We sell outdoor and maintenance gear, and our customers carry pliers, a knife and a handful of small tools separately. We need folding pocket pliers with a set of fold-out tools, for people who often have only one hand free.

1. Volume is 100,000 a year. Factory cost should be no more than 40 US dollars.
2. Folded, it must fit within 120 x 42 x 28 mm over everything, including whatever holds it to a pocket edge. It may weigh 270 g at most.
3. The pliers need a fine nose and a coarse grip, and the tips must open at least 25 mm. They must take a 300 N hand squeeze without permanent set.
4. They must cut wire, including hard wire. A worn cutter must not scrap the tool.
5. Nine fold-out tools: knife with at least 60 mm of blade clear of the handle, wood saw, metal file, scissors, awl, can opener, flat pry tool that also lifts bottle caps, and holders for a large and a small screwdriver bit.
6. Each tool must open with one thumb while the pliers stay folded, without dragging its neighbour out, and must lock open. Releasing the lock should take 8 to 25 N at the thumb, so that it does not happen by accident.
7. Locked open, the knife and the saw must each hold against 50 N at the tip pushing them shut. The pry tool must bear 50 N across its flat at the tip, the awl 50 N along its length, and the scissors a 60 N thumb press.
8. The large bit must also fit ordinary drivers with a 1/4 inch (6.35 mm) hexagon socket, and must turn screws at 1 N·m. The small one is for spectacle screws.
9. It is used outdoors, in rain and with sweaty hands, and is oiled now and then. It must survive a 1.5 m drop onto concrete.

## Design

**Decisions**

1. **What a 300 N squeeze becomes.** I take the hand as acting 85 mm from the jaw rivet. The tips are 49.2 mm out, so they see 300 × 85 ÷ 49.2 ≈ 520 N. The cutters work about 13 mm out and see 300 × 85 ÷ 13 ≈ 1,960 N. These forces size the head, the joints and the handles.

2. **Tools that open outward.** Tools facing the inside of the handles would be better covered, but the pliers would have to be unfolded to reach them. So two channel handles fold back to back round the head, and their open sides face outward. The knife has a thumb stud. Every tool's tang has a lobe that stands about 1 mm out of the handle, where a thumb can roll it.

3. **One lock for a whole handle.** A sprung leaf beside each tool is the usual lock. Four 1 mm leaves in the clip handle would take the folded width from 24.4 to 28.4 mm, over the limit. Instead, one lever spans each channel on a 2.43 mm pin. Every tool has the same tang: its lobe lifts the lever about 11 degrees, then the lever's nose drops behind the lobe's end face. That face leans 4 degrees more than the nose's path, so the nose wedges. With 50 N at the saw's tip, 85 mm out, the nose takes 50 × 85 ÷ 6.3 ≈ 675 N. On 2 mm of blade and about 1 mm of straight face, that is 340 MPa.

4. **Fifteen millimetres of tools that must not drag each other.** Both stacks add up to 15.0 mm. One holds file, pry driver, small bit holder, awl and scissors; the other holds saw, large bit holder, can opener and knife. Eight 0.2 mm spacers, keyed so that they cannot turn, stop one tool from pulling the next. The pivot screw seats on its barrel, not on the stack, so only a curved washer presses on the stack. A full 1/4 inch hexagon would need 3.35 mm more width and leave only 0.3 mm of the limit. I thin the bit to 3 mm and keep four of its six flats, which still fit a 6.35 mm socket.

5. **Handles folded from 1 mm sheet.** Cast handles with 1.5 mm walls would add about 27 g to the pair and use up the whole mass allowance. Folded 420 stainless, hardened to 48 HRC, is lighter and suits the volume and the cost. Side panels embossed by 0.5 mm make the 15 mm of room for the stack, while the ears at the plier joint stay 16 mm wide.

6. **Holding the handles open under the grip.** A cross lug on each jaw's tang bears in a notch in both handle walls. The hand is 69 mm from the handle pivot and the lug about 8.3 mm, so the lug carries 300 × 69 ÷ 8.3 ≈ 2.5 kN. Each wall bears on 1 × 2.1 mm, at about 590 MPa. Counting only the two walls, 13.3 mm deep at the notch, the handle bends at about 320 MPa. The pivot is 4.95 mm and reaches about 630 MPa where its screw bore ends.

7. **Jaws and cutters.** The jaws are two alike 420 castings, half-lapped on a flush rivet. They open 35 degrees, which gives 2 × 49.2 × sin 17.5° = 29.6 mm at the tips. Cutting edges ground into the jaws would scrap the head when worn. Instead, each jaw has a screwed-in insert of O1 tool steel at 60 HRC, to be nickel plated against rust; the model has no plating on it yet. The pocket walls take the cutting load, and the screw only retains the insert.

8. **Blades on a budget.** A powder steel would hold the knife's edge longer, but the cost aim points to 420, which also serves the other tools. The knife is 2.5 mm thick and its tip stands 83.5 − 12.7 = 70.8 mm out. The saw is ground thinner from the teeth, at 1.8 to 1.9 mm, to the back, at 1.0 to 1.2 mm, so it clears its cut without set teeth. The scissors' moving blade turns with a shouldered rivet and is reopened by a leaf spring.

9. **Staying shut.** A 12 × 6 × 1.5 mm magnet in each handle holds the tools' flat kicks, and draws the two handles together through windows in their backs. A magnet is brittle, so it lies inside the steel channel in an acetal frame, out of reach of a direct blow. Shut tools land on the steel back, except the scissors, which rest on the frame. At the plier joint, grooved latches pressed by rubber rings drop over ribs on the tang.

**How each family is made**

- Handles: progressive die; cut-outs milled, pivot holes reamed in line, then hardened and coated. This asks for one sheet thickness and generous bends.
- Jaws: investment cast, reamed, tapped and hardened; the lap pad and the insert's seat are ground in one holding, so both need stock.
- Knife and inserts: laser cut, hardened, ground.
- Other blades: blanked and hardened; those that turn in the handles then have their bores and lock faces ground. The file's face teeth are milled before hardening. One shared tang means one grinding set-up.
- Lock levers, latches, bit holders, bits and the clip's nut plate: metal injection moulded, for their slots, sockets and steps.
- Pivots, lock pins, made screws, rivets and stud: cold headed. The pivots are tapped, hardened and ground.
- Spacers and knife liner: stamped from hard 301 strip. Pocket clip: stamped and folded from 420, then tempered.
- Scissor spring: blanked from 420 and tempered. Lock and bit springs: bent from rectangular wire and strip. Acetal frame: injection moulded.
- Bought: pivot screws, shims, spring washers, rubber rings, magnets.

**Order of assembly**

1. Rivet the scissors and add their spring. Fit springs and bits to the holders, and rivet the stud to the knife.
2. Put lever, spring and lock pin into each handle; rivet the pin.
3. Fit the acetal frame and glue in the magnet, with opposite poles outward in the two handles.
4. Build each stack on a slave pin, choose the fitting shim, push the pivot through and seat its screw with thread lock.
5. Rivet the jaws together and screw in the cutters.
6. Place latches and rings beside each tang, slide on the handle, and fit its pivot and screw.
7. Screw the pocket clip to its nut plate. Oil the joints and try every lock.

**Check against the brief**

Three changes needed before release are not yet in the model: it still has the O1 cutter inserts, no plating on them, and the lock's present tabs and preload.

- Cost: not costed. Alike jaws, alike handles, the shared tang, folded sheet and 420 for the knife serve it.
- Folded size: met. Length is 101.7 + 7.3 = 109.0 mm, depth 36.7 mm over the knife's spine, width 24.4 mm over the clip.
- Mass: met, 245 g.
- Fine nose and coarse grip: met, with fine teeth over the last 18 mm and coarse ones behind them.
- Tip opening: met, 29.6 mm.
- 300 N squeeze: to be tested. Handles, lug and pivots have margin. With the whole force on the extreme tip, a nose about 1.5 mm deep at the tooth roots 2 to 3 mm behind it would reach about 1,400 MPa in tension there, which leaves little or no margin. So the nose is 2 mm deep there, for 1,400 × (1.5 ÷ 2)² ≈ 790 MPa; it is a little less fine.
- Hard wire: missed. The inserts have little margin at full grip, with an estimated 880 MPa in tension. A cracked one can throw splinters at the eyes, so before release they need a tougher steel. Which steel, and how hard, has to be worked out by breaking samples on hard wire.
- Replaceable cutter: met, one screw each.
- Nine tools: met. The file has teeth on one face and one edge; its other face is smooth.
- Knife length: met, 70.8 mm.
- One-thumb opening without drag: to be tested.
- Locking open: met for all nine, but the nose engages only about 1.46 mm. Some 0.4 degrees of play remains, or 0.6 mm at the knife's tip, and I estimate up to 2 mm with a nose at the short end of its tolerance. The lever's bore is reamed before hardening, so its fit needs checking on first pieces.
- Lock release at 8 to 25 N: met at the middle of the tab, missed at its end. A spring of round 1 mm wire would give about 5.2 N·mm per degree and free a tool at only 7 to 8.5 N, and a knife that unlocks by accident can close on fingers. Thicker wire round the pin would touch the open tools. So the wire is rectangular, still 1 mm thick but 0.85 mm wide, and (0.85 × 1³ ÷ 12) ÷ (π × 1⁴ ÷ 64) ≈ 1.44 times as stiff: 5.2 × 1.44 ≈ 7.5 N·mm per degree. At 10 degrees of preload the tab starts to move at 7.5 × 10 ÷ 9.7 ≈ 7.7 N, and it frees a tool at about 10 to 12 N. Pressed at the tab's far end, 13.6 mm from the pin instead of 9.7, it can let go at 10 × 9.7 ÷ 13.6 ≈ 7.1 N. So the tab must get shorter or the preload larger, with the tolerance of the spring's angle counted in: each degree is worth 7.5 ÷ 13.6 ≈ 0.55 N at that end. Tools open a little more stiffly for it.
- Tool loads: to be tested; the lock works at 340 MPa.
- 1/4 inch socket: met on size. A bit of 6.35 mm across flats would leave no allowance for one moulded oversize. This one is 6.30 mm, so one 0.5% oversize measures 6.30 × 1.005 ≈ 6.33 mm and still goes in. Driving at 1 N·m: to be tested.
- Spectacle screws: to be tested.
- Weather: to be tested. Nearly all the metal is stainless, but the blackened tool steel bits depend on oil.
- Drop: to be tested.
- Edge life is a trade-off: 420 at about 55 HRC will need sharpening more often than a powder steel.

design.py (build123d, millimetres) builds the pieces and their assembly, and ends with product, the parts list, where each made piece names the folder of its shop programs. Its other words: bodies: what moves as one, the first standing still; joins: how the copies of a body hold; joints: a tree, each at 0 in the pose drawn; holds_by: the pair that keeps a setting, or hand, or load; flexible: thin and springy; stops: copies that meet at the end of a range; followers: pushed along until they touch; springs: their two ends; order: each copy with the way it comes from, and how far; show: about six seconds of the product at work; stands: false if it is held, hung or bolted down; comes_out: pulls right out; bends: pressed aside as the other moves; yearly: how many are made in a year; spec: the ratings, loads, sizes and flows of such a product. Part 1 of 2:

FILE: design.py
"""Folding multi-tool: pliers between two channel handles, each with a stack of locking implements."""
from math import acos, atan2, cos, degrees, dist, hypot, radians, sin, tan

from build123d import *

# An outline is a list of corners (x, y) or (x, y, radius).


def turned(point, angle, about=(0, 0)):
    x, y, a = point[0] - about[0], point[1] - about[1], radians(angle)
    return (about[0] + x * cos(a) - y * sin(a), about[1] + x * sin(a) + y * cos(a), *point[2:])


def polar(r, angle):
    return turned((r, 0), angle)


def mirrored(half):
    return half + [(x, -y, *r) for x, y, *r in reversed(half)]


def teeth(start, end, count, depth):
    """A row of teeth from crest to crest, with the roots toward -y."""
    (x0, y0), (x1, y1), n = start, end, 2 * count
    return [(x0 + (x1 - x0) * i / n, y0 + (y1 - y0) * i / n - depth * (i % 2)) for i in range(n + 1)]


def ratchet(start, end, count, depth):
    """The same with upright faces toward +x."""
    return [(x, y - down) for x, y in teeth(start, end, count, 0)[:-1:2] for down in (0, depth)] + [end]


# ---- Pose
HEAD_ANGLE, HEAD_AT = 49, (67, 0, 173.9)
GAPE, GAPE_MAX = 3.6, 35
FOLD = {"file": 42, "knife": 45.8}  # each handle, from parallel to the jaws
FOLD_WORK, FOLD_SHUT, FOLD_STOP = 5, 180, 181.5  # two handles meet when shut; one alone goes on to its stop
GRIP = 300  # newtons on the handles

# ---- Handle: x from the implement pivot toward the head, y toward the web, z across
WALL, BEND_R = 1, 1.5
HALF_W = 8
BACK, BELLY, BUTT, WEB_END = 10, -5.5, -12.7, 89.3
INSIDE, CEILING = HALF_W - WALL, BACK - WALL
BEND_Y = CEILING - BEND_R
HINGE, HINGE_D, EAR_R = (89, 1.5), 5, 6.5
PIVOT_D, PIVOT_PLAY, HINGE_PLAY = 4, 0.03, 0.05  # all pins are ground
LOCK_AT, LOCK_PIN_D = (-9, 6.4), 2.5
LOCK_PLAY = 0.07  # the lever's bore is hardened after reaming
STOP_ANGLE = 224  # the radial face that bears on the jaw's lug
WINDOW_X = (-6, 5.9)
PANEL_AT, PANEL_L, PANEL_W, PANEL_R, PANEL_H = (38.5, 0.9), 90, 10, 4.9, 0.5
FACE = HALF_W + PANEL_H
GROOVE = [(-1.4, 5.2), (-5, 5.2, 3.5), (-5, -1.9, 3.5), (81.5, -1.9, 4), (81.5, 4.4)]
GROOVE_R, GROOVE_DEPTH = 0.5, 0.15
CLIP_HOLES, NUT_HOLE = [(68.3, 1.5), (78.2, 1.5)], 3  # the clip fits either handle
WEB_START = -10.8
BUTT_EDGE = [(BUTT, BEND_Y), (BUTT, 4, 8), (-7.6, BELLY, 1.5)]
FINGER_CUTOUT = [(13.4, BELLY, 2.5), (16.4, 1.3, 2.2), (34.8, 1.3, 2.2), (37.8, BELLY, 2.5)]
STOP_NOTCH = [(HINGE[0] + (BELLY - HINGE[1]) / tan(radians(STOP_ANGLE)), BELLY, 0.5),
              (*turned((HINGE[0] + 6.9, HINGE[1]), STOP_ANGLE, HINGE), 0.6), (85.6, -3.3, 0.6), (85.6, -5, 0.8)]
EAR = [(HINGE[0] + EAR_R, HINGE[1] - EAR_R, EAR_R), (HINGE[0] + EAR_R, BEND_Y, 5.9), (WEB_END, BEND_Y), (WEB_END, BACK + 1)]
WINDOW = [(WINDOW_X[1], BACK + 1), (WINDOW_X[1], 4.5, 1.3), (2.5, 4.5, 8), (-2.8, 5.4, 2), (WINDOW_X[0], 8.5, 1.3), (WINDOW_X[0], BACK + 1)]
SIDE = [(BUTT, BACK + 1)] + BUTT_EDGE + FINGER_CUTOUT + STOP_NOTCH + EAR + WINDOW
# Openings in the web, as (x, z)
HEAD_SLOT = mirrored([(WEB_END + 1, 3.6), (48, 3.6, 20), (23.2, 1.6, 1)])
DIMPLE_X, DIMPLE_D, DIMPLE_H = 16.7, 1, 0.75  # the folded handles rest on each other's dimple
MAGNET_WINDOW = mirrored([(13.8, 4, 0.5), (7.6, 4, 0.5)])  # lets the folded handles' magnets pull on each other
LINER_TAB, SLIT_L, SLIT_W = (19.8, 22.2), 2.8, 1.2

# ---- Magnet and carrier, in the handle's frame
KICK_Y, CARRIER_Y = 7.2, 7.3  # the shut implements' kicks stand just clear of the carrier
MAGNET, MAGNET_AT = (6, 1.5, 12), (9.9, 8.15)  # spans the stack; north to the web in one handle, south in the other
MAGNET_PLAY, RAIL, LID_PLAY = 0.1, 0.8, 0.1  # the glued magnet traps the carrier, whose lid fills the web's window

# ---- Lock, in the handle's frame with an implement locked open
HUB_R, LOBE_R, SPINE_Y = 2.3, 8.5, -4.1
LOCK_X, LOCK_SLOPE = 5.15, 9  # the lock face leans 4 degrees more than the nose's path: a wedge that locks itself
NOSE_HEEL = (4.2, 4.7)  # this corner rides on the tangs' lobes
NOSE_STEP, LOCK_SINK = 5.2, 2  # the nose passes between the walls, and can sink until its steps land in their windows


def on_lock_face(y, proud=0):
    return LOCK_X + proud + (y + SPINE_Y) * tan(radians(LOCK_SLOPE)), y


CROWN = (PIVOT_PLAY + LOCK_PLAY) / 2  # the nose's crown takes up the pins' play
NOSE = [(*on_lock_face(6.6), 3), (*on_lock_face(5.3, CROWN), 8), (*on_lock_face(NOSE_HEEL[1], CROWN - 0.02), 0.2)]
LEVER = [(LOCK_AT[0], LOCK_AT[1] + HUB_R), (-5.5, 8.15, 2), (-3.6, 9, 1), (5.2, 9, 0.5), *NOSE, NOSE_HEEL, (-0.9, 8.7, 8), (-7.5, 4.9), LOCK_AT]
LEVER_STEP_X, LEVER_HALF = -3.6, INSIDE - 0.2
LEVER_RELIEF = [(3, LEVER_HALF), (6.9, LEVER_HALF), (BACK, LEVER_HALF - 1.9), (BACK, FACE), (3, FACE)]  # as (y, z)
TAB_AT, TAB_SIZE, TAB_R, TAB_OUT = (0.7, 8.2), (7.8, 1.6), 0.6, 0.9
LOCK_LIFT = degrees(acos((dist(LOCK_AT, NOSE_HEEL) ** 2 + hypot(*LOCK_AT) ** 2 - LOBE_R ** 2) / (2 * dist(LOCK_AT, NOSE_HEEL) * hypot(*LOCK_AT)))
                    - atan2(LOCK_AT[1], -LOCK_AT[0]) - atan2(NOSE_HEEL[1] - LOCK_AT[1], NOSE_HEEL[0] - LOCK_AT[0]))
LOCK_RELEASE, LOCK_PRELOAD = 14, 10  # degrees of the lever and of its spring
WIRE_T, WIRE_W, COIL_PITCH, SPRING_SLOT, SPRING_Z = 1, 0.85, 1.1, 4.2, -0.8  # rectangular wire: a thicker one would touch the open tools
COIL_R = (LOCK_PIN_D + WIRE_T) / 2 + 0.03
FIXED_LEG, FIXED_LEG_ANGLE, LEVER_LEG, LEVER_LEG_ANGLE = 2.9, 6.5, 4.2, 45
COIL_ANGLE = 900 + LEVER_LEG_ANGLE + LOCK_LIFT - FIXED_LEG_ANGLE

# ---- Implements: shut, in the handle's frame. All share one tang: kick, ramp, lobe, lock face, spine
KICK = [(14, KICK_Y, 0.5), (6, KICK_Y, 0.6)]
LOCK_FACE = [(*turned(on_lock_face(y), 180), 0.3) for y in (6.5, -SPINE_Y)]
TANG = [(6, -SPINE_Y, 1), (-9.35, -SPINE_Y, 4.6), (*polar(LOBE_R / cos(radians(17)), 207), 8.3), *LOCK_FACE, (10.2, SPINE_Y, 1)]
HUMP = (14.4, CEILING, 0.5)  # lands on the steel web, which takes the hand's grip on a shut implement
HUMP_EDGE, HUMP_RELIEF = [(17.5, CEILING), (13.5, CEILING)], 60  # the outer humps are bevelled to clear the handle's bends
LONG_SPINE = [(11.6, -5.2, 1), (38, -5.4, 200), (86.3, -2.7, 1.3)]
SLOT_AT, SLOT_L, SLOT_W = (24.9, -1.2), 17.8, 3.6
EDGE_TEETH = ratchet((17.6, 8.5), (78.6, 5.8), 78, 0.35)
FILE = KICK + TANG + LONG_SPINE + EDGE_TEETH[::-1] + [(16, CEILING, 1), HUMP]
FILE_CUT_X, FILE_CUTS, FILE_PITCH, FILE_ANGLE = 18, 69, 1, 70  # sharp teeth on the far face
FILE_RELIEF, FILE_GULLET, FILE_SINK = 22, 76, 0.02  # they have 8 degrees of negative rake, and crests just under the face
SAW_PITCH, SAW_TEETH, SAW_DEPTH, SAW_ROOT, SAW_SLOPE = 2.2, 26, 1.9, (21.8, 6.2), -2.6
SAW_BACK, SAW_BACK_HALF, SAW_TAPER = [(15, -6), (87, -6)], 0.5, 1.9  # both faces are ground, thinner toward the back
SAW_GULLETS = [turned((SAW_ROOT[0] + i * SAW_PITCH, SAW_ROOT[1]), SAW_SLOPE, SAW_ROOT) for i in range(SAW_TEETH + 1)]
SAW_POINTS = [(x + SAW_PITCH / 2, y + SAW_DEPTH) for x, y in SAW_GULLETS[:-1]]
SAW = KICK + TANG + LONG_SPINE + [(80.2, 4.3), *[p for pair in zip(SAW_GULLETS[::-1], SAW_POINTS[::-1]) for p in pair], SAW_ROOT,
                                  (19.6, 8.4, 0.5), (16, CEILING, 1), HUMP]
KNIFE_EDGE = [(17, 8), (66, 8, 115), (88, 2.1)]
KNIFE = KICK + TANG[:-1] + [(11, SPINE_Y, 2), (15.6, -8.7, 1.5), (52, -8.7, 110), (76.5, -3.4, 18), (83.5, 3.3), *KNIFE_EDGE[1::-1],
                            (16.4, 6.2, 0.3), (15.8, CEILING, 0.4), HUMP]
STUD_AT, STUD_HOLE, STUD_CSK = (23.1, -5.4), 2.5, 0.2
OPENER = KICK + TANG + [(11.6, -5.5, 1), (37, -5.5, 1), (35.8, 2.4, 8), (27.7, 3.7, 0.3), (27.7, -3, 2.2), (15.6, -0.8, 1.9),
                        (15.6, 3, 1.7), (20.4, 1.9, 0.5), (21.9, 2.3, 0.6), (19, CEILING, 1), HUMP]
PRY = KICK + TANG + [(11.6, -5.4, 1), (47.4, -5.4, 0.3), (47.4, 0.6, 0.3), (33, 1.3, 10), (18.2, -0.1, 2), (17.3, 6.9, 2.6),
                     (21.1, 7, 0.3), (21, CEILING, 0.5), HUMP]
AWL = KICK + TANG + [(24, -3.2, 30), (38.5, -2.4, 16), (45.8, 1.8), (20, 3.1, 2), (18.2, CEILING, 1), HUMP]
AWL_EYE, AWL_EYE_D = (24.2, -0.7), 1
LINER = [(6.2, KICK_Y - 0.1, 0.6), (6.2, 4, 1), (-4, 4, 3.9), (-4, -4, 3.9), (13.8, -4, 1), (15.3, -2.7, 1.5),
         (40, -2.7, 1.5), (40, 2, 1.5), (LINER_TAB[1], KICK_Y - 0.1, 0.5), (LINER_TAB[1], BACK - 0.1, 0.3),
         (LINER_TAB[0], BACK - 0.1, 0.3), (LINER_TAB[0], KICK_Y - 0.1, 0.5)]
# A spacer can't turn with the implements beside it: its nose lies under the carrier, and its tail under the lock's hub
SPACER = [(13.6, KICK_Y, 0.6), (6.2, KICK_Y, 0.6), (6.2, 4, 1), (-10.2, 4, 0.6), (-10.2, 2, 1), (-2, -4, 4), (3, -4, 4), (13.6, 4, 2)]

# ---- Scissors. The moving blade is drawn shut, about the rivet
SCISSOR_AT, SNIP, SCISSOR_CSK = (44.8, -0.3), 28, 4.9
JOURNAL_D, JOURNAL_PLAY = 3, 0.1  # the rivet runs in the fixed blade
TAIL_HOLE, TAIL_CSK = 2.1, 3.3  # its shoulder is set against the moving blade; both holes lie 1.5 d from the nearest edge
SCISSOR_BLADE = ([(x, CARRIER_Y, r) for x, y, r in KICK] + TANG  # lies wholly inside the handle, and rests on the carrier
                 + [(28, -5.3, 20), (45.7, -5.3, 2), (49, -2.7, 1), (51, -1.9, 1), (71.8, -1.4), (70.5, 1.4, 3), (42, 5.8, 2),
                    (38.6, 2.2, 3), (24, 2.7, 5), (20.8, 5.2, 1.5), (16, 5.2, 1)])
HEEL_NOTCH = [(-3.9, -2.25, 0.8), (-3.1, -1.2, 0.4), (-2.2, -2.3, 0.4), (-3.5, -4.3, 0.4)]  # takes the leaf's tip and stops the opening
PAD_Y = 5.2 - SCISSOR_AT[1]  # the thumb pad meets the fixed arm here
SCISSOR_LEVER = [(27.1, -0.85), (6.4, 1.5, 1), (4.2, 3.6, 3), (-1.2, 5.5, 4), (-16.9, 6.6, 1), (-18.6, 8.7, 1.5), (-29.6, 8.7, 1.2),
                 (-29.6, PAD_Y, 1.2), (-20, PAD_Y, 4), (-10, 1.6, 10), (-7.5, -1.1, 2), *HEEL_NOTCH, (-0.2, -5.1, 1), (25.5, -3.5, 3)]
CRANK_X, CRANK_R, CRANK_ANGLE, CRANK_FLAT = -15.5, 2.3, 18, 1.6  # brings the thumb pad halfway into line with the fixed arm
LEAF_X, LEAF_Y, LEAF_ROOT, LEAF_TIP = (6, 41.3), (3.3, -0.05), 2.2, 1.2
SCISSOR_SPRING = [(4, -SPINE_Y, 2), (-8.2, -SPINE_Y, 4), (-8.2, SPINE_Y, 4), (11, SPINE_Y, 1), (11, -0.7, 1), (LEAF_X[0], -0.7, 0.8),
                  (LEAF_X[0], LEAF_Y[0] - LEAF_ROOT, 0.8), (LEAF_X[1], LEAF_Y[1] - LEAF_TIP, 0.3), (LEAF_X[1], LEAF_Y[1], 0.5),
                  (LEAF_X[0], LEAF_Y[0], 2)]
# Locked open, the spring's plate bears on the lock's hub. Otherwise it can lag 3.5 degrees on its peg, so the stowed leaf is slack
PEG_AT, PEG_D, PEG_H, PEG_HOLE_AT, PEG_HOLE = (-5.7, 0.17), 1.9, 0.7, (-5.7, 0), 2.25
SET_X, SET_ANGLE = 9, 0.6  # the moving blade is bent toward the fixed one, and sits flat against it
SCISSOR_GRIND = [(-0.1, 7), (-0.75, 60)]  # the face and the edge

# ---- Bit holders
HEX_AF, BIT_T, BIT_W, BIT_L, BIT_PLAY = 6.3, 3, 6.9, 32, 0.1  # a 1/4 inch hexagon (ISO 1173), thinned, with room for a moulded oversize
BIT_AT = (27.6, -0.9)
BIT_BLADE_END = [(-BIT_L / 2, 2.4), (-10, 2.4, 5), (-7.9, BIT_W / 2), (-0.85, BIT_W / 2)]
BIT_TOP = BIT_BLADE_END + [(-0.45, 2.95), (0.45, 2.95), (0.85, BIT_W / 2), (7.9, BIT_W / 2), (10, 2.3, 5), (12.7, 2.3), (BIT_L / 2, 0.65)]
BIT_SIDE = [(-BIT_L / 2, 0.4), (-9, BIT_T / 2), (14.3, BIT_T / 2), (BIT_L / 2, 0.65)]
BIT_WING, BIT_FLUTE_X, WING_TAPER = 0.5, 8.8, 3  # the wings are this thick at the tip, for ISO 4757 H recesses No. 1 and 2
LARGE_HOLDER = KICK + TANG + [(11.2, -5.1, 0.5), (28.9, -5.1, 0.4), (28.1, 1.7, 0.6), (26.3, 1.7, 0.3), (26.3, 5.7, 0.4), (20.3, 7.1, 1),
                              (19.4, CEILING, 0.8), HUMP]
SMALL_SHUT = 3  # the small holder shuts this much short of the others
SMALL_HOLDER = [turned(p, SMALL_SHUT) for p in KICK] + TANG + [(11.4, -4.6, 1), (34.8, -4.6, 1), (34.8, 3.6, 1.5), (21.2, 7.4, 1.5),
                                                               (20.3, 9.8, 0.6), (15, 9.8, 0.5), (14.6, 8, 0.4)]
FINE_BIT_AT, FINE_BIT_W, FINE_BIT_L, FINE_SOCKET_X = (19.7, -1.3), 1.4, 33.6, 27
FINE_TIP_L, FINE_TIP_T = 3, 0.25  # blade and wings, for the M1.2 and M1.4 screws of spectacles
FINE_NOTCH_X, FINE_NOTCH_R, FINE_NOTCH_DEPTH = 11.2, 0.65, 0.25  # one at each end, for the spring's crimp
SMALL_WINDOW = [(FINE_BIT_AT[0], -3, 0.4), (27.4, -3, 0.6), (29.8, 0, 0.4), (29.8, 1.2, 0.3), (21.9, 1.2, 0.4), (21, 2.6, 0.5), (17.2, 2.6, 1.3),
                (17.2, 0, 2), (18.6, -1.1, 0.5), (FINE_BIT_AT[0], -1.1, 0.2)]
# Strip springs: thickness, width, eye centre, eye radius, the leg's heading, then (length) or (angle, radius) to the tip
BIT_SPRING = 0.4, 3, (15.4, 4.7), 0.85, 3, [(11.4,), (-53, 0.8), (1.1,), (-180, 0.8), (0.5,)]
CRIMP = [(41, 0.5), (0.1,), (-100, 0.5), (0.1,), (46, 0.5)]  # drops into the bit's notch
FINE_SPRING = 0.25, 2, (32.7, 1.4), 0.85, 189, [(6.8,), *CRIMP, (5.1,), (-135, 0.6), (1,)]
EYE_ANGLE, EYE_FREE, EYE_GRIP, EYE_ROOM = 290, 10, 0.03, 0.2  # the eye is rolled tighter than it sits, and sizes itself on a post
BIT_SPRING_NECK = [(15.4, 3.5), (18.4, 3.5), (18.4, 4.5), (17.6, 4.2), (15.4, 4.5)]  # each leg bends over a corner of its neck
FINE_SPRING_NECK = [(29, -0.4), (32.6, 0.3), (32.6, 1), (31.2, 0.44), (29, 0.9)]
BIT_SPRING_SLOT = [(18, 3.4, 0.4), (27, 3.4), (27, 5.3), (18, 4.6, 0.4)]
# Cored pockets, sunk panels and ejector marks
EJECTOR_D, MARK_DEPTH, SMALL_EJECTORS, LARGE_EJECTOR = 1.3, 0.2, [(18, 6.6), (31.9, -2.3)], (27.6, -3.6)
SMALL_PANEL = [(20.5, 1), (30.8, 1.2, 0.3), (30.8, 2.4, 0.3), (20.5, 2.4)]
LARGE_POCKETS = [([(15, 6.5, 0.4), (19.2, 6.5, 0.4), (18.8, 8.1, 0.4), (15.4, 8.1, 0.4)], 1.5),
                 ([(5.5, -2.1, 0.4), (10.6, -2.1, 0.4), (10.6, 3, 0.4), (5.5, 3, 0.4)], 1.2),
                 ([(11.7, -5.2), (26.2, -5.2), (26.2, -2.7, 0.6), (13.4, -2.7, 0.6)], MARK_DEPTH),
                 ([(15.8, 3.9), (15.8, 2.7, 0.3), (24.3, 2.7, 0.3), (24.3, 3.9)], MARK_DEPTH)]

# ---- The stacks on the two pivots, from -z to +z: pieces by name, with their thicknesses in THICK
# The implements swing freely. The fitting shim is chosen to leave the spring washer 0.1 from flat at most, where it presses with 5 N
THICK = {"File": 2, "Pry driver": 2, "Small holder": 3.2, "Awl": 2, "Scissor blade": 1.5, "Scissor spring": 1, "Saw": 2,
         "Large holder": 5.2, "Can opener": 2, "Knife liner": 0.4, "Knife": 2.5,
         "Spring washer": 0.25, "Fitting shim": 0.85, "Spacer": 0.2, "End shim": 1.2}
STACK = {"file": ["Spring washer", "Fitting shim", "Spacer", "Scissor spring", "Scissor blade", "Spacer", "Awl", "Spacer",
                  "Small holder", "Spacer", "Pry driver", "Spacer", "File", "End shim"],
         "knife": ["Spring washer", "Fitting shim", "Saw", "Spacer", "Large holder", "Spacer", "Can opener", "Knife liner",
                   "Spacer", "Knife", "End shim"]}
OPENED = {"File": 140, "Pry driver": 20, "Small holder": 82, "Awl": 62, "Scissor blade": 115,
          "Saw": 46, "Large holder": 75, "Can opener": 103, "Knife": 139}
SHIM_D, WASHER_HOLE, WASHER_T = 8, 4.2, 0.15

# ---- Jaw: x from the rivet toward the tip, the tang at +y, the lap face at z = 0 and the boss below it
JAW_HALF, TANG_HALF, TIP_HALF, TAPER_X = 3.3, 2.7, 1.2, 22
TIP, NOSE_CHAMFER, BOSS_R, RIVET_HOLE, RIVET_CSK = 49.2, 0.6, 12, 7.5, 9.5
TANG_AT, TANG_HUB_R, BOSS_PLAY = (-16, 9.25), 5.2, 0.4
HEEL = [(1.3, -BOSS_R, 0.8), (3.9, -14.2, 1.5)]
JAW_BACK = [*HEEL, (TIP, -1.7)]  # leaves about 2 mm under the tooth roots 2 to 3 mm behind the tip
FINE_TEETH = teeth((TIP, 0), (31.3, -0.6), 14, 0.3)
COARSE_TEETH = [(30.6, -1.55), (29.7, -1.15), (28.8, -2.1), (27.8, -1.7), (26.8, -2.55), (25.8, -2.1), (24.8, -2.8), (23.7, -2.15),
                (22.7, -2.8), (21.8, -2.3)]
SEAT_Y, THROAT_CHAMFER = -1.7, 0.8
JAW = JAW_BACK + FINE_TEETH + COARSE_TEETH + [(20.9, SEAT_Y), (8.7, SEAT_Y, 1.1), (9.3, 12.2, 9), (-BOSS_R, 12.2, 11.9), (-BOSS_R, -BOSS_R, 11.9)]
POCKET_Y = -8.8  # the cutter insert bears on this wall and its round corner
LAP_RELIEF, PAD_R = 0.2, 8.2  # the jaws run on a ground pad round the rivet
SEAT = [(9.8, -8), (17.6, -8, 1), (17.6, SEAT_Y), (9.8, SEAT_Y)]  # ground with the pad, under the insert

LAP = [(23, 15), (-15, 15), (-15, -16), (6.8, -16), (9.3, POCKET_Y, 0.5), (19.3, POCKET_Y, 3.2), (19.4, -3.4, 1), (20.4, -2.2), (23, -2.2)]
JAW_TANG = [(0, 12), (-5.7, 15.5, 2), (-23.3, 15.5, 6.3), (-23.3, 0.85, 0.4), (-13.5, 0.6, 2), (-11, -0.5), (-5, 5)]
LUG_FACE, LUG_END = STOP_ANGLE - FOLD_WORK, 243
LUG_STEPS = [(5.1, 4.2), (6.6, 6.7), (7.3, HALF_W)]  # inner radius and half width
FOOT_RIB_W, FOOT_RIB_HALF, CRIMPER_AT, CRIMPER_R = 2, 3.2, (-16.4, -2), 3.5  # a rib braces the lug, and is scalloped for crimping

RIB_H, RIB_W, RIB_CREST, RIB_R, RIB_ANGLE = 0.3, 1.1, 0.25, 4.8, -FOLD_WORK / 2  # the latches' detents
BOSS_PANELS, BOSS_PANEL_W, BOSS_PANEL_DEPTH = [(9.3, -163, 120), (8.4, 62, 33)], 2.6, 0.4  # (radius, start, span)
INSERT_AT, INSERT_THREAD, EDGE_Y, NOTCH_Y = (14.8, -5.7), 3, 0.7, 0.3
INSERT_T, INSERT_HOLE = 2, 3.4
INSERT_WAY, INSERT_WAY_DEPTH = [turned(p, GAPE_MAX) for p in [(8.8, -5.5), (14, -5.5), (14, 12), (8.8, 12)]], INSERT_T + 0.2
INSERT = [(9.7, POCKET_Y, 0.5), (19.2, POCKET_Y, 3.2), (19.3, -3.4, 1.1), (20.3, -2.1, 0.5), (22.5, -2), (22.4, -1.3), (19.9, EDGE_Y),
          (13.9, EDGE_Y), (13.3, NOTCH_Y, 0.5), (9.6, NOTCH_Y, 1)]  # with the notch for hard wire
LATCH_T, LATCH_R = 2.3, 4.8
COLLAR_D, COLLAR_H, COLLAR_PLAY = 6, 0.8, 0.3  # one collar pilots the latch in the jaw, the other seats its bumper
LATCH_STEP = (WEB_END - HINGE[0] + 0.1, CEILING - HINGE[1] - 0.1)  # keyed against the web's end, and by a long tail under the web
LATCH_NOSE = LUG_END + FOLD_STOP
LATCH = [(-3, 3), (-7.5, 6, 0.5), (-7.5, LATCH_STEP[1], 0.5), LATCH_STEP, (LATCH_STEP[0], 8.3, 0.3), (*polar(8.4, LATCH_NOSE), 0.6), polar(4, LATCH_NOSE)]
BUMPER_CORD = 1.5

# ---- Pocket clip: along the strip from its screwed end, (length) or (angle, radius)
CLIP_T, CLIP_W, CLIP_X, CLIP_TIP_R = 1, 7.3, 65, 3.6
CLIP_THREAD, CLIP_HOLE, NUT_W, NUT_T, NUT_BOSS_D, NUT_BOSS_H = 1.6, 2, 5, 0.7, 2.7, 0.9  # the nut lies inside the wall
CLIP_SLOT = (66, 84, 4.2)  # from, to, width
CLIP = [(16,), (25, 2), (1.4,), (-25, 2), (4.3,), (180, 2), (27.9,), (17.5, 12), (14.2,), (-40, 3), (3.1,)]

# ---- Pivots, screws and rivets: heads as (r, z), hexalobular sockets (ISO 10664) as (size, depth)
CONE_HEAD = [(2.1, 1.4), (4.4, 0.4, 0.2), (4.4, 0)]
BUTTON_HEAD = [(1.3, 1.4), (2.35, 0.8, 0.9), (2.35, 0)]  # ISO 7380, M2.5
INSERT_HEAD = [(1.6, 1.3), (2.85, 0.7, 1), (2.85, 0)]
CLIP_HEAD = [(1.9, 1.1, 0.3), (1.9, 0)]
RIVET_PLAY = 0.04  # on the shank; the cones are seated, with no end float
LOCK_PIN_HEAD = [(1.3, HALF_W + 0.4), (1.55, HALF_W + 0.2), (1.55, HALF_W), ((LOCK_PIN_D - LOCK_PLAY) / 2, HALF_W)]
STUD_HEAD = [(1.6, 3.2), (1.9, 2.5), (2.6, 2.3, 0.3), (2.6, 0), (STUD_HOLE / 2 - 0.02, 0)]
T6, T8, T10 = 1.75, 2.4, 2.8
SOCKET = {"Handle pivot": (T10, 1.3), "Handle screw": (T10, 1), "Implement pivot": (T8, 1.1), "Pivot screw": (T8, 0.9),
          "Insert screw": (T10, 0.9), "Clip screw": (T6, 0.7)}
PITCH_OF = {1.6: 0.35, 2.5: 0.45, 3: 0.5}  # ISO 261
HINGE_THREAD, HINGE_SCREW_L, PIVOT_THREAD, SCREW_L, CLIP_SCREW_L = 3, 4, 2.5, 5, 2.5
TAP_BEYOND, BORE_BEYOND = 0.8, 2.3  # past the screw's tip; the pivots' middles stay solid
HINGE_L, PIVOT_L = 2 * HALF_W, 2 * FACE  # each screw seats on its pivot's end
PIVOT_CHAMFER, BORE_CSK = 0.2, 0.1
NECK_PLAY, NECK_DEPTH = 0.1, 1  # a counterbore in each pivot takes the unthreaded neck under its screw's head

# ---- Ground bevels: (edge, z, angle); the metal lies left of the edge and rises from z, or falls if the angle is negative
BEVELS = {
    "Knife": [(edge, s * z, s * angle) for s in (1, -1) for edge, z, angle in
              [(KNIFE_EDGE[::-1], 0.2, 8), (KNIFE_EDGE[::-1], 0, 20), ([(28, -8.7), (52, -8.7, 110), (80, -2.6)], 0.75, 10)]]
    + [(HUMP_EDGE, 0.4, HUMP_RELIEF)],
    "Saw": [(flank, -s * 0.85, s * 60) for i, tip in enumerate(SAW_POINTS) for s in [(-1) ** (i + 1)]  # pointed from alternate sides
            for flank in ([SAW_GULLETS[i + 1], tip], [tip, SAW_GULLETS[i]])] + [(HUMP_EDGE, 0.1, -HUMP_RELIEF)],
    "File": [(HUMP_EDGE, 0.1, HUMP_RELIEF)],
    "Pry driver": [([(47.4, -7), (47.4, 3)], s * 0.4, s * 4) for s in (1, -1)],
    "Awl": [([(47, 1.75), (21, 3.05)], -0.95, 16)],
    "Can opener": [([(38, 3.8), (27, 3.8)], 0.85, -22)],
    "Scissor blade": [([(50.5, -1.9), (73, -1.4)], z, angle) for z, angle in SCISSOR_GRIND],
    "Scissor lever": [([(28.5, -1), (6, 1.55)], -z, -angle) for z, angle in SCISSOR_GRIND],
    "Cutter insert": [([(23, EDGE_Y), (9, EDGE_Y)], z, angle) for z, angle in ((1.3, 14), (0.05, 60))],
}


class Outline(BaseSketchObject):
    """The face inside a list of corners."""

    def __init__(self, corners, mode=Mode.ADD):
        with BuildLine(mode=Mode.PRIVATE) as line:
            FilletPolyline(*[c[:2] for c in corners], radius=[c[2] if c[2:] else 0 for c in corners], close=True)
        face = Face(line.wire())
        super().__init__(face if face.normal_at().Z > 0 else -face, mode=mode)


def path(corners):
    """An open line through a list of corners."""
    with BuildLine() as line:
        if len(corners) == 2:
            Line(*corners)
        else:
            FilletPolyline(*[c[:2] for c in corners], radius=[c[2] if c[2:] else 0 for c in corners[1:-1]])
    wire = line.wire()
    return wire if (wire @ 0 - Vector(corners[0][:2])).length < 0.01 else Wire(wire.wrapped.Reversed())


def wheel(edge, z, angle, top):
    """What the grinding wheel takes away along one bevel of a plate whose faces lie at +-top."""
    line, side = path(edge), 1 if angle > 0 else -1
    rise = top + 0.05 - side * z
    with BuildPart() as swept:
        with BuildSketch(Plane(line @ 0 + Vector(0, 0, z), x_dir=(line % 0).rotate(Axis.Z, 90), z_dir=line % 0)):
            Outline([(-0.5, -0.5 * tan(radians(angle))), (rise / tan(radians(abs(angle))), side * rise), (-0.5, side * rise)])
        sweep(path=line.moved(Pos(Z=z)))
    return swept.part


def strip(start, heading, moves, t):
    """The side face of a bent strip, from the moves of its middle line."""
    with BuildSketch() as side:
        at, way = Vector(start), Vector(polar(1, heading))
        with BuildLine():
            for size, *radius in moves:
                run = JernArc(at, way, radius[0], size) if radius else Line(at, at + way * size)
                at, way = run @ 1, run % 1
        trace(line_width=t)
    return side.sketch


def blank(name, outline):
    """An implement's plate with its pivot hole and its bevels."""
    with BuildPart() as plate:
        with BuildSketch():
            Outline(outline)
            Circle(PIVOT_D / 2, mode=Mode.SUBTRACT)
        extrude(amount=THICK[name] / 2, both=True)
        if name in BEVELS:
            add([wheel(*bevel, THICK[name] / 2) for bevel in BEVELS[name]], mode=Mode.SUBTRACT)
    return plate.part


def make_handle():
    with BuildPart() as handle:
        with BuildSketch(Plane.ZY.offset(-WEB_END - 10)):
            for inset, mode in ((0, Mode.ADD), (WALL, Mode.SUBTRACT)):
                r = BEND_R + WALL - inset
                Outline([(inset - HALF_W, BELLY - 1), (HALF_W - inset, BELLY - 1), (HALF_W - inset, BACK - inset, r),
                         (inset - HALF_W, BACK - inset, r)], mode=mode)
        extrude(amount=WEB_END - BUTT + 11)
        for level, mode in ((HALF_W, Mode.ADD), (INSIDE, Mode.SUBTRACT)):  # embossed panels
            with BuildSketch(Plane.XY.offset(level)), Locations(PANEL_AT):
                RectangleRounded(PANEL_L + 2 * PANEL_H, PANEL_W + 2 * PANEL_H, PANEL_R + PANEL_H)
            panel = extrude(amount=PANEL_H, taper=45, mode=mode)
            mirror(panel, Plane.XY, mode=mode)
        line = path(GROOVE).moved(Pos(Z=FACE + GROOVE_R - GROOVE_DEPTH))
        with BuildSketch(Plane(line @ 0, z_dir=line % 0)):
            Circle(GROOVE_R)
        mirror(sweep(path=line, mode=Mode.SUBTRACT), Plane.XY, mode=Mode.SUBTRACT)
        with BuildSketch():
            Outline(SIDE)
            for at, d in (((0, 0), PIVOT_D), (HINGE, HINGE_D), (LOCK_AT, LOCK_PIN_D)):
                with Locations(at):
                    Circle(d / 2, mode=Mode.SUBTRACT)
        extrude(amount=FACE + 1, both=True, mode=Mode.INTERSECT)
        for angle in (0, 30, 60, 90):  # the butt's edge winds round the bend
            with BuildSketch(Plane((BUTT - 1, BEND_Y, INSIDE - BEND_R), (1, 0, 0), (0, -cos(radians(angle)), sin(radians(angle))))):
                with Locations((0, BEND_R - 0.3)):
                    Rectangle(1 + (WEB_START - BUTT) * angle / 90, WALL + 0.6, align=Align.MIN)
        mirror(loft(mode=Mode.SUBTRACT), Plane.XY, mode=Mode.SUBTRACT)
        with BuildSketch(Plane.XZ.offset(-BACK)):
            Outline(mirrored([(BUTT - 1, INSIDE - BEND_R), (WEB_START, INSIDE - BEND_R)]))
            Outline(HEAD_SLOT)
            Outline(MAGNET_WINDOW)
            with Locations((sum(LINER_TAB) / 2, level_of("Knife liner"))):
                RectangleRounded(SLIT_L, SLIT_W, 0.3)
        extrude(amount=WALL, mode=Mode.SUBTRACT)
        for level, mode in ((BACK, Mode.ADD), (CEILING, Mode.SUBTRACT)):
            with Locations(Plane((DIMPLE_X, level, 0), z_dir=(0, 1, 0))):
                Cone(DIMPLE_D / 2 + DIMPLE_H, DIMPLE_D / 2, DIMPLE_H, align=(Align.CENTER, Align.CENTER, Align.MIN), mode=mode)
        with BuildSketch(), Locations(*CLIP_HOLES):
            Circle(NUT_HOLE / 2)
        extrude(amount=-FACE, mode=Mode.SUBTRACT)
    return handle.part


def make_jaw():
    with BuildPart() as jaw:
        with BuildSketch():
            Outline(JAW)
        extrude(amount=JAW_HALF, both=True)
        with BuildSketch(Plane.XZ):  # the nose tapers
            Outline(mirrored([(-30, JAW_HALF), (TAPER_X, JAW_HALF), (TIP, TIP_HALF)]))
        extrude(amount=20, both=True, mode=Mode.INTERSECT)
        (x0, y0, _), (x1, y1) = JAW_BACK[-2:]
        for s in (1, -1):  # its back is chamfered
            run = Vector(1, (y1 - y0) / (x1 - x0), s * (TIP_HALF - JAW_HALF) / (TIP - TAPER_X))
            split(bisect_by=Plane((x1, y1, s * (TIP_HALF - NOSE_CHAMFER)), z_dir=-s * run.cross(Vector(0, 1, s))))
        lap = Plane.XY.offset(-LAP_RELIEF)
        with BuildSketch(lap):  # lap face and cutter pocket
            Outline(LAP)
        extrude(amount=2 * JAW_HALF, mode=Mode.SUBTRACT)
        with BuildSketch(Plane.YZ.offset(SEAT[0][0])):  # the throat is eased for the cut wire
            Outline([(SEAT_Y, -2 * LAP_RELIEF), (SEAT_Y, -JAW_HALF), (SEAT_Y - THROAT_CHAMFER, -JAW_HALF)])
        extrude(amount=COARSE_TEETH[-1][0] - SEAT[0][0], mode=Mode.SUBTRACT)
        with BuildSketch():  # the other jaw's insert swings under the boss's rim
            Outline(INSERT_WAY)
        extrude(amount=-INSERT_WAY_DEPTH, mode=Mode.SUBTRACT)
        with BuildSketch(lap):
            Outline(JAW_TANG)
        extrude(amount=LAP_RELIEF - TANG_HALF)
        with BuildSketch(lap):
            Circle(PAD_R)
            Outline(SEAT)
        extrude(amount=LAP_RELIEF)
        with BuildSketch(lap):  # beside the other jaw's boss; its heel stops on the front face
            Outline(JAW_TANG)
            Circle(BOSS_R + BOSS_PLAY, mode=Mode.SUBTRACT)
            (x0, y0), (x1, y1) = [turned((x, -y), GAPE_MAX) for x, y, r in HEEL]
            Outline([(x0, y0), (2 * x1 - x0, 2 * y1 - y0), (5, 20), (5, y0)], mode=Mode.SUBTRACT)
        extrude(amount=LAP_RELIEF + TANG_HALF)
        with BuildSketch(), Locations(TANG_AT):
            Circle(TANG_HUB_R)
        extrude(amount=JAW_HALF, both=True)
        rear, foot = JAW_TANG[3][0] - TANG_AT[0], JAW_TANG[3][1] - TANG_AT[1]
        for inner, half in LUG_STEPS:  # the cross lug on its buttresses
            with BuildSketch(), Locations(TANG_AT):
                Outline([(0, 0), (rear, rear * tan(radians(LUG_FACE))), (rear, foot, 0.4), (foot / tan(radians(LUG_END)), foot)])
                Circle(inner, mode=Mode.SUBTRACT)
            extrude(amount=half, both=True)
        with BuildSketch():
            Outline(JAW_TANG)
            with Locations((TANG_AT[0], JAW_TANG[3][1])):
                Rectangle(20, 2 * FOOT_RIB_W, mode=Mode.INTERSECT)
            with Locations(CRIMPER_AT):
                Circle(CRIMPER_R, mode=Mode.SUBTRACT)
            Circle(BOSS_R + BOSS_PLAY, mode=Mode.SUBTRACT)
        extrude(amount=FOOT_RIB_HALF, both=True)
        add(detents(JAW_HALF, RIB_R, 1).moved(Location(TANG_AT, RIB_ANGLE)))
        with BuildSketch(Plane.XY.offset(-JAW_HALF)):  # sunk panels on the boss
            for r, start, span in BOSS_PANELS:
                SlotArc(Edge.make_circle(r, start_angle=start, end_angle=start + span), BOSS_PANEL_W)
        extrude(amount=BOSS_PANEL_DEPTH, mode=Mode.SUBTRACT)
        with Locations(-Plane.XY.offset(-JAW_HALF)):
            CounterSinkHole(RIVET_HOLE / 2, RIVET_CSK / 2, counter_sink_angle=90)
        with Locations(TANG_AT):
            Hole(HINGE_D / 2)
        with Locations(*[(*TANG_AT, s * JAW_HALF) for s in (1, -1)]):
            Cylinder((COLLAR_D + COLLAR_PLAY) / 2, 2 * COLLAR_H + COLLAR_PLAY, mode=Mode.SUBTRACT)
        with Locations(INSERT_AT):
            Hole(INSERT_THREAD / 2)
    return jaw.part


def detents(level, outer, way):
    """Radial ribs (way 1) or grooves (way -1) across a pivot, on the faces at +-level."""
    with BuildPart() as ribs:
        with BuildSketch(Plane.YZ):
            for s in (1, -1):
                root, crest = s * level, s * (level + way * RIB_H)
                Outline([(-RIB_W / 2, root), (RIB_W / 2, root), (RIB_CREST / 2, crest), (-RIB_CREST / 2, crest)])
        extrude(amount=outer, both=True)
    return ribs.part


def make_cutter_insert():
    with BuildPart() as insert:
        with BuildSketch():
            Outline(INSERT)
            with Locations(INSERT_AT):
                Circle(INSERT_HOLE / 2, mode=Mode.SUBTRACT)
        extrude(amount=INSERT_T)
        add([wheel(*bevel, INSERT_T) for bevel in BEVELS["Cutter insert"]], mode=Mode.SUBTRACT)
    return insert.part


def make_plier_latch():
    with BuildPart() as latch:
        with BuildSketch():
            Circle(LATCH_R)
            Outline(LATCH)
        extrude(amount=LATCH_T / 2, both=True)
        add(detents(LATCH_T / 2, LATCH_R + 1, -1), mode=Mode.SUBTRACT)
        Cylinder(COLLAR_D / 2, LATCH_T + 2 * COLLAR_H)
        Hole(HINGE_D / 2)
    return latch.part


def make_lock_lever():
    with BuildPart() as lever:
        with BuildSketch():
            Outline(LEVER)
            with Locations(LOCK_AT):
                Circle(HUB_R)
        extrude(amount=HALF_W, both=True)
        with BuildSketch(Plane.YZ.offset(LEVER_STEP_X)):  # the rear fits inside the channel's rounded corners
            for s in (1, -1):
                Outline([(y, s * z) for y, z in LEVER_RELIEF])
        extrude(amount=BUTT, mode=Mode.SUBTRACT)
        with Locations(*[(NOSE_HEEL[0], NOSE_STEP, s * HALF_W) for s in (1, -1)]):  # so does the nose
            Box(4, 2, 2 * (HALF_W - LEVER_HALF), align=(Align.CENTER, Align.MAX, Align.CENTER), mode=Mode.SUBTRACT)
        with BuildSketch(), Locations(TAB_AT):  # thumb tabs
            RectangleRounded(*TAB_SIZE, TAB_R)
        extrude(amount=HALF_W + TAB_OUT, both=True)
        with BuildSketch(Plane.XY.offset(SPRING_Z)):  # the spring's leg bears on the sloping floor of this slot
            with Locations(Location(LOCK_AT, LEVER_LEG_ANGLE) * Pos(0, -COIL_R - WIRE_T / 2)):
                Rectangle(16, 8, align=(Align.CENTER, Align.MIN))
            with Locations(LOCK_AT):
                Rectangle(6, 6)
        extrude(amount=SPRING_SLOT / 2, both=True, mode=Mode.SUBTRACT)
        with Locations(LOCK_AT):
            Hole(LOCK_PIN_D / 2)
    return lever.part


def lock_spring_line():
    """The coil, and the fixed and the lever leg as vectors from its ends."""
    height = COIL_PITCH * COIL_ANGLE / 360
    coil = Edge.make_helix(COIL_PITCH, height, COIL_R, (0, 0, -height / 2)).rotate(Axis.Z, 90 + FIXED_LEG_ANGLE)
    return coil, Vector(polar(FIXED_LEG, FIXED_LEG_ANGLE)), Vector(polar(LEVER_LEG, LEVER_LEG_ANGLE + LOCK_LIFT))


def make_lock_spring():
    coil, *legs = lock_spring_line()
    with BuildPart() as spring:
        with BuildSketch(Plane(coil @ 0, x_dir=(coil % 0).cross(Vector(0, 0, 1)), z_dir=coil % 0)):
            Rectangle(WIRE_T, WIRE_W)
        sweep(path=coil, is_frenet=True)
        for end, leg in zip(spring.faces().filter_by(GeomType.PLANE).sort_by(Axis.Z), legs):
            extrude(end, leg.length, leg.normalized())
    return spring.part


def make_magnet_carrier():
    length, width = MAGNET[0] + MAGNET_PLAY, MAGNET[2] + MAGNET_PLAY
    with BuildPart() as carrier:
        with BuildSketch(Plane.YZ.offset(MAGNET_AT[0])):
            Outline(mirrored([(CARRIER_Y, width / 2 + RAIL), (CEILING, width / 2 + RAIL, BEND_R)]))
        extrude(amount=length / 2 + RAIL, both=True)
        with Locations(MAGNET_AT):
            Box(length, 2 * MAGNET[1], width, mode=Mode.SUBTRACT)
        with BuildSketch(Plane.XZ.offset(-CEILING)):
            Outline(MAGNET_WINDOW)
            offset(amount=-LID_PLAY)
        extrude(amount=LID_PLAY - WALL)
    return carrier.part


def make_knife():
    with BuildPart() as knife:
        add(blank("Knife", KNIFE))
        with Locations(-Plane((*STUD_AT, -THICK["Knife"] / 2))):
            CounterSinkHole(STUD_HOLE / 2, STUD_HOLE / 2 + STUD_CSK, counter_sink_angle=90)
    return knife.part


def make_saw():
    with BuildPart() as saw:
        add(blank("Saw", SAW))
        add([wheel(SAW_BACK, s * SAW_BACK_HALF, s * SAW_TAPER, THICK["Saw"] / 2) for s in (1, -1)], mode=Mode.SUBTRACT)
        with BuildSketch(), Locations(SLOT_AT):
            SlotOverall(SLOT_L, SLOT_W)
        extrude(amount=THICK["Saw"], both=True, mode=Mode.SUBTRACT)
    return saw.part


def file_teeth():
    """The far face's section square to its teeth, as (along, depth): a crest, then the root before the next."""
    pitch = FILE_PITCH * sin(radians(FILE_ANGLE))
    root = polar(pitch * sin(radians(FILE_RELIEF)) / sin(radians(FILE_GULLET)), 180 - FILE_GULLET - FILE_RELIEF)
    return [(i * pitch + x, FILE_SINK + y) for i in range(FILE_CUTS) for x, y in ((0, 0), root)]

def make_file():
    with BuildPart() as file:
        add(blank("File", FILE))
        with BuildSketch(), Locations(SLOT_AT):
            SlotOverall(SLOT_L, SLOT_W)
        extrude(amount=THICK["File"], both=True, mode=Mode.SUBTRACT)
        cuts = file_teeth()
        with BuildSketch(Plane((FILE_CUT_X, 0, -THICK["File"] / 2), polar(1, FILE_ANGLE - 90), polar(-1, FILE_ANGLE))):
            Outline([(0, -1), *cuts, (cuts[-1][0] + 3, -1)])
        extrude(amount=42, both=True, mode=Mode.SUBTRACT)
    return file.part

def make_can_opener():
    return blank("Can opener", OPENER)


def make_pry_driver():
    return blank("Pry driver", PRY)


def make_awl():
    with BuildPart() as awl:
        add(blank("Awl", AWL))
        with Locations(AWL_EYE):
            Hole(AWL_EYE_D / 2)
    return awl.part


def make_knife_liner():
    return blank("Knife liner", LINER)


def make_spacer():
    return blank("Spacer", SPACER)


def make_scissor_blade():
    t = THICK["Scissor blade"]
    with BuildPart() as blade:
        add(blank("Scissor blade", SCISSOR_BLADE))
        with Locations((*SCISSOR_AT, t / 2)):
            CounterSinkHole(JOURNAL_D / 2, SCISSOR_CSK / 2, counter_sink_angle=90)
        for z, mode in ((-t / 2, Mode.ADD), (t / 2, Mode.SUBTRACT)):  # half-sheared peg for the spring
            with BuildSketch(Plane.XY.offset(z)), Locations(PEG_AT):
                Circle(PEG_D / 2)
            extrude(amount=-PEG_H, mode=mode)
    return blade.part


def make_scissor_lever():
    t = THICK["Scissor blade"]
    crank = [(-CRANK_X + 30,), (-CRANK_ANGLE, CRANK_R + t / 2), (CRANK_FLAT,), (CRANK_ANGLE, CRANK_R + t / 2), (15,)]
    with BuildPart() as lever:
        with BuildSketch(Plane.XZ):
            add(strip((30, 0), 180, crank, t))
        extrude(amount=10, both=True)
        with BuildSketch():
            Outline(SCISSOR_LEVER)
        extrude(amount=2 * t, both=True, mode=Mode.INTERSECT)
        for bevel in BEVELS["Scissor lever"]:
            add(wheel(*bevel, t / 2), mode=Mode.SUBTRACT)
        with Locations(-Plane.XY.offset(-t / 2)):
            CounterSinkHole(TAIL_HOLE / 2, TAIL_CSK / 2, counter_sink_angle=90)
    return lever.part


def make_scissor_spring():
    with BuildPart() as spring:
        add(blank("Scissor spring", SCISSOR_SPRING))
        with Locations(PEG_HOLE_AT):
            Hole(PEG_HOLE / 2)
    return spring.part


def spring_line(t, width, eye, r, heading, leg):
    """A bit spring's start, first heading and moves: a rolled eye, then the leg, which leaves under it."""
    hand = 1 if heading < 90 else -1
    first = heading - hand * EYE_ANGLE
    return turned((eye[0] + r, eye[1]), first - hand * 90, eye), first, [(hand * EYE_ANGLE / 2, r)] * 2 + leg


def make_bit_spring(spring=BIT_SPRING):
    with BuildPart() as leaf:
        with BuildSketch():
            add(strip(*spring_line(*spring), spring[0]))
        extrude(amount=spring[1] / 2, both=True)
    return leaf.part


def make_fine_spring():
    return make_bit_spring(FINE_SPRING)


def bit_section(play=0):
    with BuildSketch() as section:
        RegularPolygon((HEX_AF + play) / 2, 6, major_radius=False)
        Rectangle(BIT_W + play, BIT_T + play, mode=Mode.INTERSECT)
    return section.sketch


def spring_seat(spring, neck):
    """The keyhole of a bit spring, with the post that its eye grips."""
    t, width, eye, r, *_ = spring
    with BuildSketch() as seat:
        Outline(neck)
        with Locations(eye):
            Circle(r + t / 2 + EYE_ROOM)
            Circle(r - t / 2 + EYE_GRIP, mode=Mode.SUBTRACT)
    return seat.sketch


def make_large_holder():
    half = THICK["Large holder"] / 2
    with BuildPart() as holder:
        add(blank("Large holder", LARGE_HOLDER))
        with BuildSketch(Plane.YZ.offset(BIT_AT[0] - BIT_L / 2)), Locations((BIT_AT[1], 0)):
            add(bit_section(BIT_PLAY))
        extrude(amount=BIT_L, mode=Mode.SUBTRACT)
        with BuildSketch():
            Outline(BIT_SPRING_SLOT)
        extrude(amount=half, both=True, mode=Mode.SUBTRACT)
        with BuildSketch(Plane.XY.offset(BIT_SPRING[1] / 2)):
            add(spring_seat(BIT_SPRING, BIT_SPRING_NECK))
        extrude(amount=-2 * half, mode=Mode.SUBTRACT)
        for outline, depth in LARGE_POCKETS:
            with BuildSketch(Plane.XY.offset(half)):
                Outline(outline)
            mirror(extrude(amount=-depth, mode=Mode.SUBTRACT), Plane.XY, mode=Mode.SUBTRACT)
        with Locations((*LARGE_EJECTOR, -half)):
            Cylinder(EJECTOR_D / 2, 2 * MARK_DEPTH, mode=Mode.SUBTRACT)
    return holder.part


def make_small_holder():
    half = THICK["Small holder"] / 2
    with BuildPart() as holder:
        add(blank("Small holder", SMALL_HOLDER))
        with BuildSketch():
            Outline(SMALL_WINDOW)
        extrude(amount=half, both=True, mode=Mode.SUBTRACT)
        with BuildSketch(Plane.XY.offset(-FINE_SPRING[1] / 2)):
            add(spring_seat(FINE_SPRING, FINE_SPRING_NECK))
        extrude(amount=2 * half, mode=Mode.SUBTRACT)
        with BuildSketch(Plane.XY.offset(half)):
            Outline(SMALL_PANEL)
            with Locations(*SMALL_EJECTORS):
                Circle(EJECTOR_D / 2)
        extrude(amount=-MARK_DEPTH, mode=Mode.SUBTRACT)
        with BuildSketch(Plane.YZ.offset(FINE_SOCKET_X)), Locations((FINE_BIT_AT[1], 0)):
            Rectangle(FINE_BIT_W + BIT_PLAY, FINE_BIT_W + BIT_PLAY)
        extrude(amount=FINE_BIT_L, mode=Mode.SUBTRACT)
    return holder.part


def tipped(section, top, side, wing, flute_x):
    """A double-ended bit along x: its section, cut to a top and a side view, with four flutes at +x for a cross tip."""
    end = max(p[0] for p in top)
    with BuildPart() as bit:
        with BuildSketch(Plane.YZ):
            add(section)
        extrude(amount=end, both=True)
        for plane, half in ((Plane.XY, top), (Plane.XZ, side)):
            with BuildSketch(plane):
                Outline(mirrored(half))
            extrude(amount=5, both=True, mode=Mode.INTERSECT)
        high = side[1][1]
        run = (end - flute_x) / 2
        with BuildSketch(Plane((end, -wing / 2), polar(1, WING_TAPER), polar(1, WING_TAPER - 90))):
            for s in (1, -1):
                flank = [(x, s * (wing / 2 - x * tan(radians(WING_TAPER))), r) for x, r in ((-run, 3), (1, 0))]
                Outline([(-2 * run, s * high), *flank, (1, s * high)])
        mirror(extrude(amount=4, mode=Mode.SUBTRACT), Plane.XZ, mode=Mode.SUBTRACT)
    return bit.part


def make_flat_bit():
    """No. 1-2 cross tip, and a blade of 0.8 x 4.8."""
    return tipped(bit_section(), BIT_TOP, BIT_SIDE, BIT_WING, BIT_FLUTE_X)


def make_eyeglass_bit():
    end, h = FINE_BIT_L / 2, FINE_BIT_W / 2
    cross, blade = [(end - 0.9, h), (end, 0.25)], [(-end, FINE_TIP_T / 2), (FINE_TIP_L - end, h)]
    square = Rectangle(FINE_BIT_W, FINE_BIT_W)
    with BuildPart() as bit:
        add(tipped(square, [(-end, h)] + cross, blade + cross, FINE_TIP_T, end - FINE_TIP_L))
        out = h + FINE_NOTCH_R - FINE_NOTCH_DEPTH
        with Locations(Pos(-FINE_NOTCH_X, out), Pos(FINE_NOTCH_X, 0, -out) * Rot(X=90)):
            Cylinder(FINE_NOTCH_R, 2 * FINE_BIT_W, mode=Mode.SUBTRACT)
    return bit.part


def six_lobe(d):
    """The corners of a hexalobular socket, ISO 10664: d over the lobes and 0.73 d between them."""
    return [(*polar(d * (0.58 if i % 2 == 0 else 0.345), 30 * i), d * (0.08 if i % 2 == 0 else 0.17)) for i in range(12)]


def turned_piece(profile, socket=None, bore=None):
    """A piece of revolution from its (r, z) profile, with a socket (d, depth) in its top and a tapped bore (d, depth) in its foot."""
    top, foot = max(p[1] for p in profile), min(p[1] for p in profile)
    with BuildPart() as piece:
        with BuildSketch(Plane.XZ):
            Outline([(0, top), *profile, (0, foot)])
        revolve()
        if socket:
            with BuildSketch(Plane.XY.offset(top)):
                Outline(six_lobe(socket[0]))
            extrude(amount=-socket[1], mode=Mode.SUBTRACT)
        if bore:
            with Locations(-Plane.XY.offset(foot)):
                Hole(bore[0] / 2, bore[1])
                CounterSinkHole((bore[0] + NECK_PLAY) / 2, bore[0] / 2 + BORE_CSK, NECK_DEPTH, counter_sink_angle=90)
    return piece.part


def shank(d, length, lead=0.3):
    return [(d / 2, 0), (d / 2, lead - length), (d / 2 - lead, -length)]


def countersunk(hole, csk, face, play=RIVET_PLAY):
    """One end of a flush rivet as set, from its face inward."""
    r, way = (hole - play) / 2, 1 if face > 0 else -1
    return [(csk / 2, face), (r, face - way * (csk / 2 - r))]


def make_handle_pivot():
    return turned_piece(CONE_HEAD + shank(HINGE_D - HINGE_PLAY, HINGE_L, PIVOT_CHAMFER), SOCKET["Handle pivot"],
                        (HINGE_THREAD, HINGE_SCREW_L + BORE_BEYOND))


def make_handle_screw():
    return turned_piece(CONE_HEAD + shank(HINGE_THREAD, HINGE_SCREW_L), SOCKET["Handle screw"])


def make_implement_pivot():
    return turned_piece(BUTTON_HEAD + shank(PIVOT_D - PIVOT_PLAY, PIVOT_L, PIVOT_CHAMFER), SOCKET["Implement pivot"],
                        (PIVOT_THREAD, SCREW_L + BORE_BEYOND))


def make_pivot_screw():
    return turned_piece(BUTTON_HEAD + shank(PIVOT_THREAD, SCREW_L), SOCKET["Pivot screw"])


def make_insert_screw():
    return turned_piece(INSERT_HEAD + shank(INSERT_THREAD, SCREW_L), SOCKET["Insert screw"])


def make_clip_screw():
    return turned_piece(CLIP_HEAD + shank(CLIP_THREAD, CLIP_SCREW_L), SOCKET["Clip screw"])


def make_jaw_rivet():
    return turned_piece(countersunk(RIVET_HOLE, RIVET_CSK, JAW_HALF) + countersunk(RIVET_HOLE, RIVET_CSK, -JAW_HALF)[::-1])


def make_scissor_rivet():
    t = THICK["Scissor blade"]
    head, tail = countersunk(JOURNAL_D, SCISSOR_CSK, t, JOURNAL_PLAY), countersunk(TAIL_HOLE, TAIL_CSK, -t)
    return turned_piece(head + [(head[1][0], 0), (tail[1][0], 0)] + tail[::-1])


def make_lock_pin():
    return turned_piece(mirrored(LOCK_PIN_HEAD))


def make_thumb_stud():
    t, r = THICK["Knife"], STUD_HEAD[-1][0]
    return turned_piece(STUD_HEAD + [(r, STUD_CSK - t), (r + STUD_CSK, -t)])
